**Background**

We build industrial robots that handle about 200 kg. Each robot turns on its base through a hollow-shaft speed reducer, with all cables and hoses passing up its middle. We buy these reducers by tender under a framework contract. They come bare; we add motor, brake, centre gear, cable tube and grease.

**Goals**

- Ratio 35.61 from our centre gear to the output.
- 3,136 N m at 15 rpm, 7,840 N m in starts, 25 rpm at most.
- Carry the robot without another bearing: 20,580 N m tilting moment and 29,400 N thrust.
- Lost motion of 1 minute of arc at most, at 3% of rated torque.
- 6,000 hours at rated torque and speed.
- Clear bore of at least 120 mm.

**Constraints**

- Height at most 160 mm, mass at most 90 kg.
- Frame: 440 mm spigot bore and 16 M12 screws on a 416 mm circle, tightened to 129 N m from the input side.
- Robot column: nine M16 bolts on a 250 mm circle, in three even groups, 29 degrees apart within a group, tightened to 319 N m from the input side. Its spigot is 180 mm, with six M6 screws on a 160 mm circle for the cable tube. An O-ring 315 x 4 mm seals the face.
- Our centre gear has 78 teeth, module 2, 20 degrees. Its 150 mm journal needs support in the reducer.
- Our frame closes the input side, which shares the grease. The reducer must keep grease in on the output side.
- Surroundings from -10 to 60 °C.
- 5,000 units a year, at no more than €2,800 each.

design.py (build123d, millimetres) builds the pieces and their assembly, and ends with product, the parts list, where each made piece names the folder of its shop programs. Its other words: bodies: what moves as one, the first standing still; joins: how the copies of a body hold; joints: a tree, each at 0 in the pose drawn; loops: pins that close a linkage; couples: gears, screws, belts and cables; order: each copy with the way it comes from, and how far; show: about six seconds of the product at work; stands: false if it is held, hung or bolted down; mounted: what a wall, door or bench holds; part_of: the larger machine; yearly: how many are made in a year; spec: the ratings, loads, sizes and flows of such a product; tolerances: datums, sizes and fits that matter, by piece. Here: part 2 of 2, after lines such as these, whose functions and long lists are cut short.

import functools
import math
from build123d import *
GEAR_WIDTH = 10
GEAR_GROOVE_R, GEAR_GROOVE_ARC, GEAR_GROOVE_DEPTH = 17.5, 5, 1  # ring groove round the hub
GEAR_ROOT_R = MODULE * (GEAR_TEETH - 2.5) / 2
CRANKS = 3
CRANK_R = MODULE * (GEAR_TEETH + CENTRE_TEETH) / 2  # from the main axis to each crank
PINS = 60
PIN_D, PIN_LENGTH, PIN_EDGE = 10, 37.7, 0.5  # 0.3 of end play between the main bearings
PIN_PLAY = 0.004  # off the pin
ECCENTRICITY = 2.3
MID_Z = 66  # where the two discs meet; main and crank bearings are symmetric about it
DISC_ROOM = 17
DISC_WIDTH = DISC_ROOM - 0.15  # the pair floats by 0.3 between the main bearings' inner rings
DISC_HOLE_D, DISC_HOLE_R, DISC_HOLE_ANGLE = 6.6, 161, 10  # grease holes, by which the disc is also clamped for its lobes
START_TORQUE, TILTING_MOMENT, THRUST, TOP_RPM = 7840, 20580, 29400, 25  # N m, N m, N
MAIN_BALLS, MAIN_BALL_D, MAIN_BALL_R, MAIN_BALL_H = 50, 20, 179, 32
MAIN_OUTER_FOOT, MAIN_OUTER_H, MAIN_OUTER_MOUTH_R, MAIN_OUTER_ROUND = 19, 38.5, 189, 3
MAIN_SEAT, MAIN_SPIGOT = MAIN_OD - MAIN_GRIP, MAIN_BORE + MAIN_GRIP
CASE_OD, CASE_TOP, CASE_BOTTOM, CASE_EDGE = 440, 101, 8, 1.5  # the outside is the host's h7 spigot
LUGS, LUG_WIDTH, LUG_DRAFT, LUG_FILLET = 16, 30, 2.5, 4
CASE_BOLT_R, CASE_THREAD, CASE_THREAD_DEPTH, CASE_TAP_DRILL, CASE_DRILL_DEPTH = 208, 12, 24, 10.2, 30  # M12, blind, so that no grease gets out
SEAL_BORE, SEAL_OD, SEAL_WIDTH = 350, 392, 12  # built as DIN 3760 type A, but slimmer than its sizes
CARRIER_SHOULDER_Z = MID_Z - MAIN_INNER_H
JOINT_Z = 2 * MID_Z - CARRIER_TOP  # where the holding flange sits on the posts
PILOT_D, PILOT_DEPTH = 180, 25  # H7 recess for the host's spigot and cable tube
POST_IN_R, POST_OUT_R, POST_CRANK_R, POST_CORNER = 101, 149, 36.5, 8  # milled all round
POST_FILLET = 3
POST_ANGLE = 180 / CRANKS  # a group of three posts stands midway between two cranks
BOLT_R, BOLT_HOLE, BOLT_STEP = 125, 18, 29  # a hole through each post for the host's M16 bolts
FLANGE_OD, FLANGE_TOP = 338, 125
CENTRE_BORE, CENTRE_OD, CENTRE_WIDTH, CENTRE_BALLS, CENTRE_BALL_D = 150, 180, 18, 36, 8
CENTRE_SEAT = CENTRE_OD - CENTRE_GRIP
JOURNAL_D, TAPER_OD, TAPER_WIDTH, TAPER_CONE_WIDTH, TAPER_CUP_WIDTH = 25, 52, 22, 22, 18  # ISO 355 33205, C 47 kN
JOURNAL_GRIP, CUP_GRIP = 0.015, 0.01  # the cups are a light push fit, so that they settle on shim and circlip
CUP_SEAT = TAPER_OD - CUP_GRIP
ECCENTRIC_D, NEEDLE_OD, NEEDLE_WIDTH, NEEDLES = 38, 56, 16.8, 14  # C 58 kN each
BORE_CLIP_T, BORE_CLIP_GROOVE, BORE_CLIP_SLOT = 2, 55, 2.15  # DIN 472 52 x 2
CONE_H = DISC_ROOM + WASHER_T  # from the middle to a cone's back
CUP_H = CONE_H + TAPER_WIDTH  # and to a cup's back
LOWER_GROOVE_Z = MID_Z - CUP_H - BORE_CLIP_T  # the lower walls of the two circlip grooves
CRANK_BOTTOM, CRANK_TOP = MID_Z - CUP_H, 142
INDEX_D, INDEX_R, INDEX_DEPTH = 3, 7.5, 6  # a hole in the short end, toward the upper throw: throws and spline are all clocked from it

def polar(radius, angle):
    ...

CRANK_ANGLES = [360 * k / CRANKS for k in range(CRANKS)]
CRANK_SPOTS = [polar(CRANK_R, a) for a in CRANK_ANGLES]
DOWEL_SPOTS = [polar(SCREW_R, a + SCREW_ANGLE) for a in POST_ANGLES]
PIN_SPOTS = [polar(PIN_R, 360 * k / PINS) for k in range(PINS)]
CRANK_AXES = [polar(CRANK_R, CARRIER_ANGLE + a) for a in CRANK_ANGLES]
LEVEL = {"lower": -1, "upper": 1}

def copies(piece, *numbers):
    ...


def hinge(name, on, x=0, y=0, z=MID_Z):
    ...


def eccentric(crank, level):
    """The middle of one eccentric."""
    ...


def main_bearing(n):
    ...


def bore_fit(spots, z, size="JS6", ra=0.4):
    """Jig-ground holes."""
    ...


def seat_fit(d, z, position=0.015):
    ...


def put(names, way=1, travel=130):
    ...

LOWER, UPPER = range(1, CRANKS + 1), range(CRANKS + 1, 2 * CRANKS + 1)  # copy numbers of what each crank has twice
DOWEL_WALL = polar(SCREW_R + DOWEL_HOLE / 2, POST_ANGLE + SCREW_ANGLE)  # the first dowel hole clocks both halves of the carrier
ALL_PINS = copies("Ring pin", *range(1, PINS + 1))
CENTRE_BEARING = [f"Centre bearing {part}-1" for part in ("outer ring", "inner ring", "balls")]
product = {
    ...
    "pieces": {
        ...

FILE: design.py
        "Shaft circlip": {"bought": "shaft circlip DIN 471 22 x 1.2, groove 21 x 1.3", "material": "spring steel", "finish": "spring steel", "grams": 1.5},
        "Carrier screw": {"bought": "ISO4762 M10x40", "finish": "blackened steel"},
        "Dowel": {"bought": "hardened dowel pin with pull thread and air flat, 10 m6 x 30, steel, ISO 8735", "material": "hardened steel, 60 HRC", "finish": "ground steel", "grams": 15},
        "Lip seal": {"bought": "rotary shaft seal 350 x 392 x 12, type A, nbr", "material": "rubber NBR", "finish": "black rubber", "grams": 380},
    },
    "bodies": {
        "case": ["Case-1", *ALL_PINS, *copies("Main bearing outer ring", 1, 2), "Lip seal-1"],
        "output": ["Output carrier-1", "Holding flange-1", "Preload spacer-1", *copies("Main bearing inner ring", 1, 2), "Centre bearing outer ring-1",
                   *copies("Crank bearing cup", *LOWER, *UPPER), *copies("Crank shim", *LOWER), *copies("Bore circlip", *LOWER, *UPPER),
                   *copies("Carrier screw", *LOWER), *copies("Dowel", *LOWER)],
        **{f"crank {k}": [f"Crankshaft-{k}", f"Spur gear-{k}", *[c for piece in ("Crank bearing cone", "Crank washer", "Shaft circlip", "Roller set") for c in copies(piece, k, k + CRANKS)]]
           for k in LOWER},
        "lower disc": ["Cycloid disc-1"],
        "upper disc": ["Cycloid disc-2"],
        "lower balls": ["Main bearing balls-1", "Main bearing cage-1"],
        "upper balls": ["Main bearing balls-2", "Main bearing cage-2"],
        "centre ring": ["Centre bearing inner ring-1"],
        "centre balls": ["Centre bearing balls-1"],
    },
    "joins": [  # three screws hold the carrier shut until it is fitted; at work the host's nine M16 bolts clamp both halves
        *[[f"Main bearing outer ring-{n}", "Case-1", "press"] for n in (1, 2)],
        ["Main bearing inner ring-1", "Output carrier-1", "press"],
        ["Main bearing inner ring-2", "Holding flange-1", "press"],
        ["Centre bearing outer ring-1", "Holding flange-1", "press"],
        ["Lip seal-1", "Case-1", "press"],
        *[[f"Dowel-{k}", half, "press"] for k in LOWER for half in ("Output carrier-1", "Holding flange-1")],
        *[[f"Crank bearing cone-{n}", f"Crankshaft-{k}", "press"] for k in LOWER for n in (k, k + CRANKS)],
        *[[f"{piece}-{n}", "Output carrier-1" if n in LOWER else "Holding flange-1", how]
          for piece, how in (("Crank bearing cup", "press"), ("Bore circlip", "snap")) for n in (*LOWER, *UPPER)],
        *[[f"Shaft circlip-{n}", f"Crankshaft-{k}", "snap"] for k in LOWER for n in (k, k + CRANKS)],
    ],
    "joints": [
        hinge("output", "case"),
        *[hinge(f"crank {k}", "output", *CRANK_AXES[k - 1]) for k in LOWER],
        *[hinge(f"{level} disc", "crank 1", *eccentric(1, level)) for level in LEVEL],
        *[hinge(f"{level} balls", "case", z=MID_Z + way * MAIN_BALL_H) for level, way in LEVEL.items()],
        hinge("centre ring", "output", z=FLANGE_TOP - CENTRE_WIDTH / 2),
        hinge("centre balls", "output", z=FLANGE_TOP - CENTRE_WIDTH / 2),
    ],
    "loops": [{"between": [f"{level} disc", f"crank {k}"], "at": eccentric(k, level), "axis": [0, 0, 1]} for level in LEVEL for k in (2, 3)],
    "couples": [  # from the host's centre gear to the carrier this makes 1 + PINS * GEAR_TEETH / CENTRE_TEETH = 35.61
        {"follows": "output", "drive": "crank 1", "ratio": -1 / PINS, "between": ["Cycloid disc-2", "Ring pin-21"]},
    ],
    "order": [
        {"put": ["Output carrier-1"]},
        put(copies("Bore circlip", *LOWER), -1),
        put(copies("Crank bearing cup", *LOWER) + copies("Crank bearing cone", *LOWER)),
        put(main_bearing(1)),
        put(["Case-1"]),
        put(copies("Crank washer", *LOWER)),
        put(["Cycloid disc-1"]),  # turned over; both discs have the timing hole at the first crank
        put(copies("Roller set", *LOWER)),
        put(copies("Crankshaft", *LOWER)),
        put(copies("Roller set", *UPPER)),
        put(["Cycloid disc-2"]),
        put(copies("Crank washer", *UPPER)),
        put(ALL_PINS),  # greased; their grade, within 0.006, is worked out beforehand from the gauged case and pair of discs
        put(main_bearing(2)),
        put(["Preload spacer-1"]),
        put(["Holding flange-1"]),
        put(copies("Dowel", *LOWER)),
        put(copies("Carrier screw", *LOWER)),
        put(copies("Crank bearing cup", *UPPER) + copies("Crank bearing cone", *UPPER)),
        put(copies("Crank shim", *LOWER)),  # picked by the gap to the groove, gauged while the crank is turned under a set load
        put(copies("Bore circlip", *UPPER)),
        put(CENTRE_BEARING),
        put(copies("Shaft circlip", *LOWER)),
        put(copies("Spur gear", *LOWER)),  # on any spline tooth
        put(copies("Shaft circlip", *UPPER)),
        put(["Lip seal-1"], -1),
    ],
    "show": [{"move": {"crank 1": 3600}, "seconds": 4, "steady": True}, {"move": {"crank 1": 1800}, "seconds": 2, "steady": True}],
    "tolerances": {
        "Case": {"general": "ISO 2768-mK", "datums": [[*polar(CASE_BOLT_R, 180 / LUGS), CASE_TOP], [MAIN_SEAT / 2, 0, MID_Z + MAIN_BALL_H]],
                 "features": [*[seat_fit(MAIN_SEAT, MID_Z + way * MAIN_BALL_H) for way in (-1, 1)], {"at": [CASE_OD / 2, 0, MID_Z + MAIN_OUTER_FOOT], "size": "h7"},
                              *[{"at": [x, y, MID_Z], "d": PIN_D, "size": "H6", "position": 0.015, "ra": 0.8} for x, y in PIN_SPOTS],
                              *[{"at": [MAIN_SEAT / 2 - 3, 0, MID_Z + way * MAIN_OUTER_FOOT], "place": 0.02} for way in (-1, 1)],  # they set the discs' and pins' end play
                              {"at": [SEAL_OD / 2, 0, CASE_BOTTOM + SEAL_WIDTH / 2], "size": "H8", "position": 0.05, "ra": 1.6}]},
        "Output carrier": {"general": "ISO 2768-mK", "datums": [[*polar(POST_OUT_R - POST_FILLET, POST_ANGLE), JOINT_Z], [MAIN_SPIGOT / 2, 0, MID_Z - MAIN_BALL_H], [*DOWEL_WALL, JOINT_Z - 5]],
                           "features": [seat_fit(MAIN_SPIGOT, MID_Z - MAIN_BALL_H), {"at": [PILOT_D / 2, 0, PILOT_DEPTH / 2], "size": "H7"},
                                        {"at": [SEAL_BORE / 2, 0, CASE_BOTTOM + SEAL_WIDTH / 2], "size": "h9", "position": 0.05, "ra": 0.4},  # plunge-ground, without lead
                                        # the main bearing's shoulder and the circlips' grooves place the roller sets level with the discs
                                        {"at": [SEAL_BORE / 2 - 5, 0, CARRIER_SHOULDER_Z], "place": 0.03},
                                        *[{"at": [*polar(CRANK_R + (CUP_SEAT + BORE_CLIP_GROOVE) / 4, a), LOWER_GROOVE_Z], "place": 0.06} for a in CRANK_ANGLES],
                                        *bore_fit(CRANK_SPOTS, MID_Z - CUP_H + TAPER_CUP_WIDTH / 2), *bore_fit(DOWEL_SPOTS, JOINT_Z - 5)]},
        "Holding flange": {"general": "ISO 2768-mK", "datums": [[*polar(POST_OUT_R - POST_FILLET, POST_ANGLE), JOINT_Z], [MAIN_SPIGOT / 2, 0, MID_Z + MAIN_BALL_H], [*DOWEL_WALL, JOINT_Z + 5]],
                           "features": [seat_fit(MAIN_SPIGOT, MID_Z + MAIN_BALL_H), seat_fit(CENTRE_SEAT, FLANGE_TOP - CENTRE_WIDTH / 2),
                                        *bore_fit(CRANK_SPOTS, MID_Z + CUP_H - TAPER_CUP_WIDTH / 2), *bore_fit(DOWEL_SPOTS, JOINT_Z + 5)]},
        # the flanks lie within 0.003 of the corrected trochoid, from the crank bores, at Ra 0.4; discs are paired by their size over pins
        "Cycloid disc": {"general": "ISO 2768-fH", "datums": [[*polar(DISC_HOLE_R, POST_ANGLE), DISC_WIDTH / 2], *[[x + NEEDLE_OD / 2, y, 0] for x, y in CRANK_SPOTS[:2]]],
                         "features": [*bore_fit(CRANK_SPOTS, 0, "H5", 0.2), {"at": [*polar(DISC_HOLE_R, POST_ANGLE), -DISC_WIDTH / 2], "place": 0.01}]},
        "Ring pin": {"general": "ISO 2768-fH", "datums": [[0, 0, -PIN_LENGTH / 2]],
                     "features": [{"at": [(PIN_D - PIN_PLAY) / 2, 0, 0], "size": "js5", "ra": 0.2}, {"at": [0, 0, PIN_LENGTH / 2], "place": 0.05}]},  # then sorted in steps of 0.002
        # the eccentrics' position holds throw and phase; a spline tooth lies over the index hole within 0.01 at its flanks
        "Crankshaft": {"general": "ISO 2768-fH", "datums": [[JOURNAL_D / 2, 0, MID_Z - CONE_H - TAPER_CONE_WIDTH / 2], [-ECCENTRIC_D / 2, 0, MID_Z - DISC_ROOM],
                                                            [INDEX_R + INDEX_D / 2, 0, CRANK_BOTTOM + INDEX_DEPTH / 2]],
                       "features": [*[seat_fit(JOURNAL_D + JOURNAL_GRIP, MID_Z + way * (CONE_H + TAPER_CONE_WIDTH / 2), 0.008) for way in (-1, 1)],
                                    *[{"at": [way * (ECCENTRICITY + ECCENTRIC_D / 2), 0, MID_Z + way * DISC_ROOM / 2], "size": "h5", "position": 0.008, "ra": 0.2} for way in (-1, 1)]]},
        # every third tooth lies over a tooth of the crank's spline within 0.02 at the pitch circle, gauged on a splined arbor
        "Spur gear": {"general": "ISO 2768-fH", "datums": [[GEAR_GROOVE_R, 0, 0]], "features": [{"at": [GEAR_ROOT_R - 5, 0, GEAR_WIDTH], "place": 0.02}]},
    },
    "spec": {
        "size": [CASE_OD, CASE_OD, CRANK_TOP],
        "grams": 79380,
        "mates": [["Case-1", f"PCD {2 * CASE_BOLT_R}"], ["Output carrier-1", f"PCD {2 * BOLT_R}"]],
        "loads": [{"joint": "output", "newton_metres": START_TORQUE},
                  {"on": "Output carrier-1", "newtons": THRUST, "way": [0, 0, 1]},
                  *[{"on": "Output carrier-1", "newtons": TILTING_MOMENT * 1000 / (2 * BOLT_R), "way": [0, 0, way], "at": [way * BOLT_R, 0, 0]} for way in (-1, 1)]],
        "celsius": [-10, 60],
        "rpm": TOP_RPM * PINS,  # of the cranks
    },
}
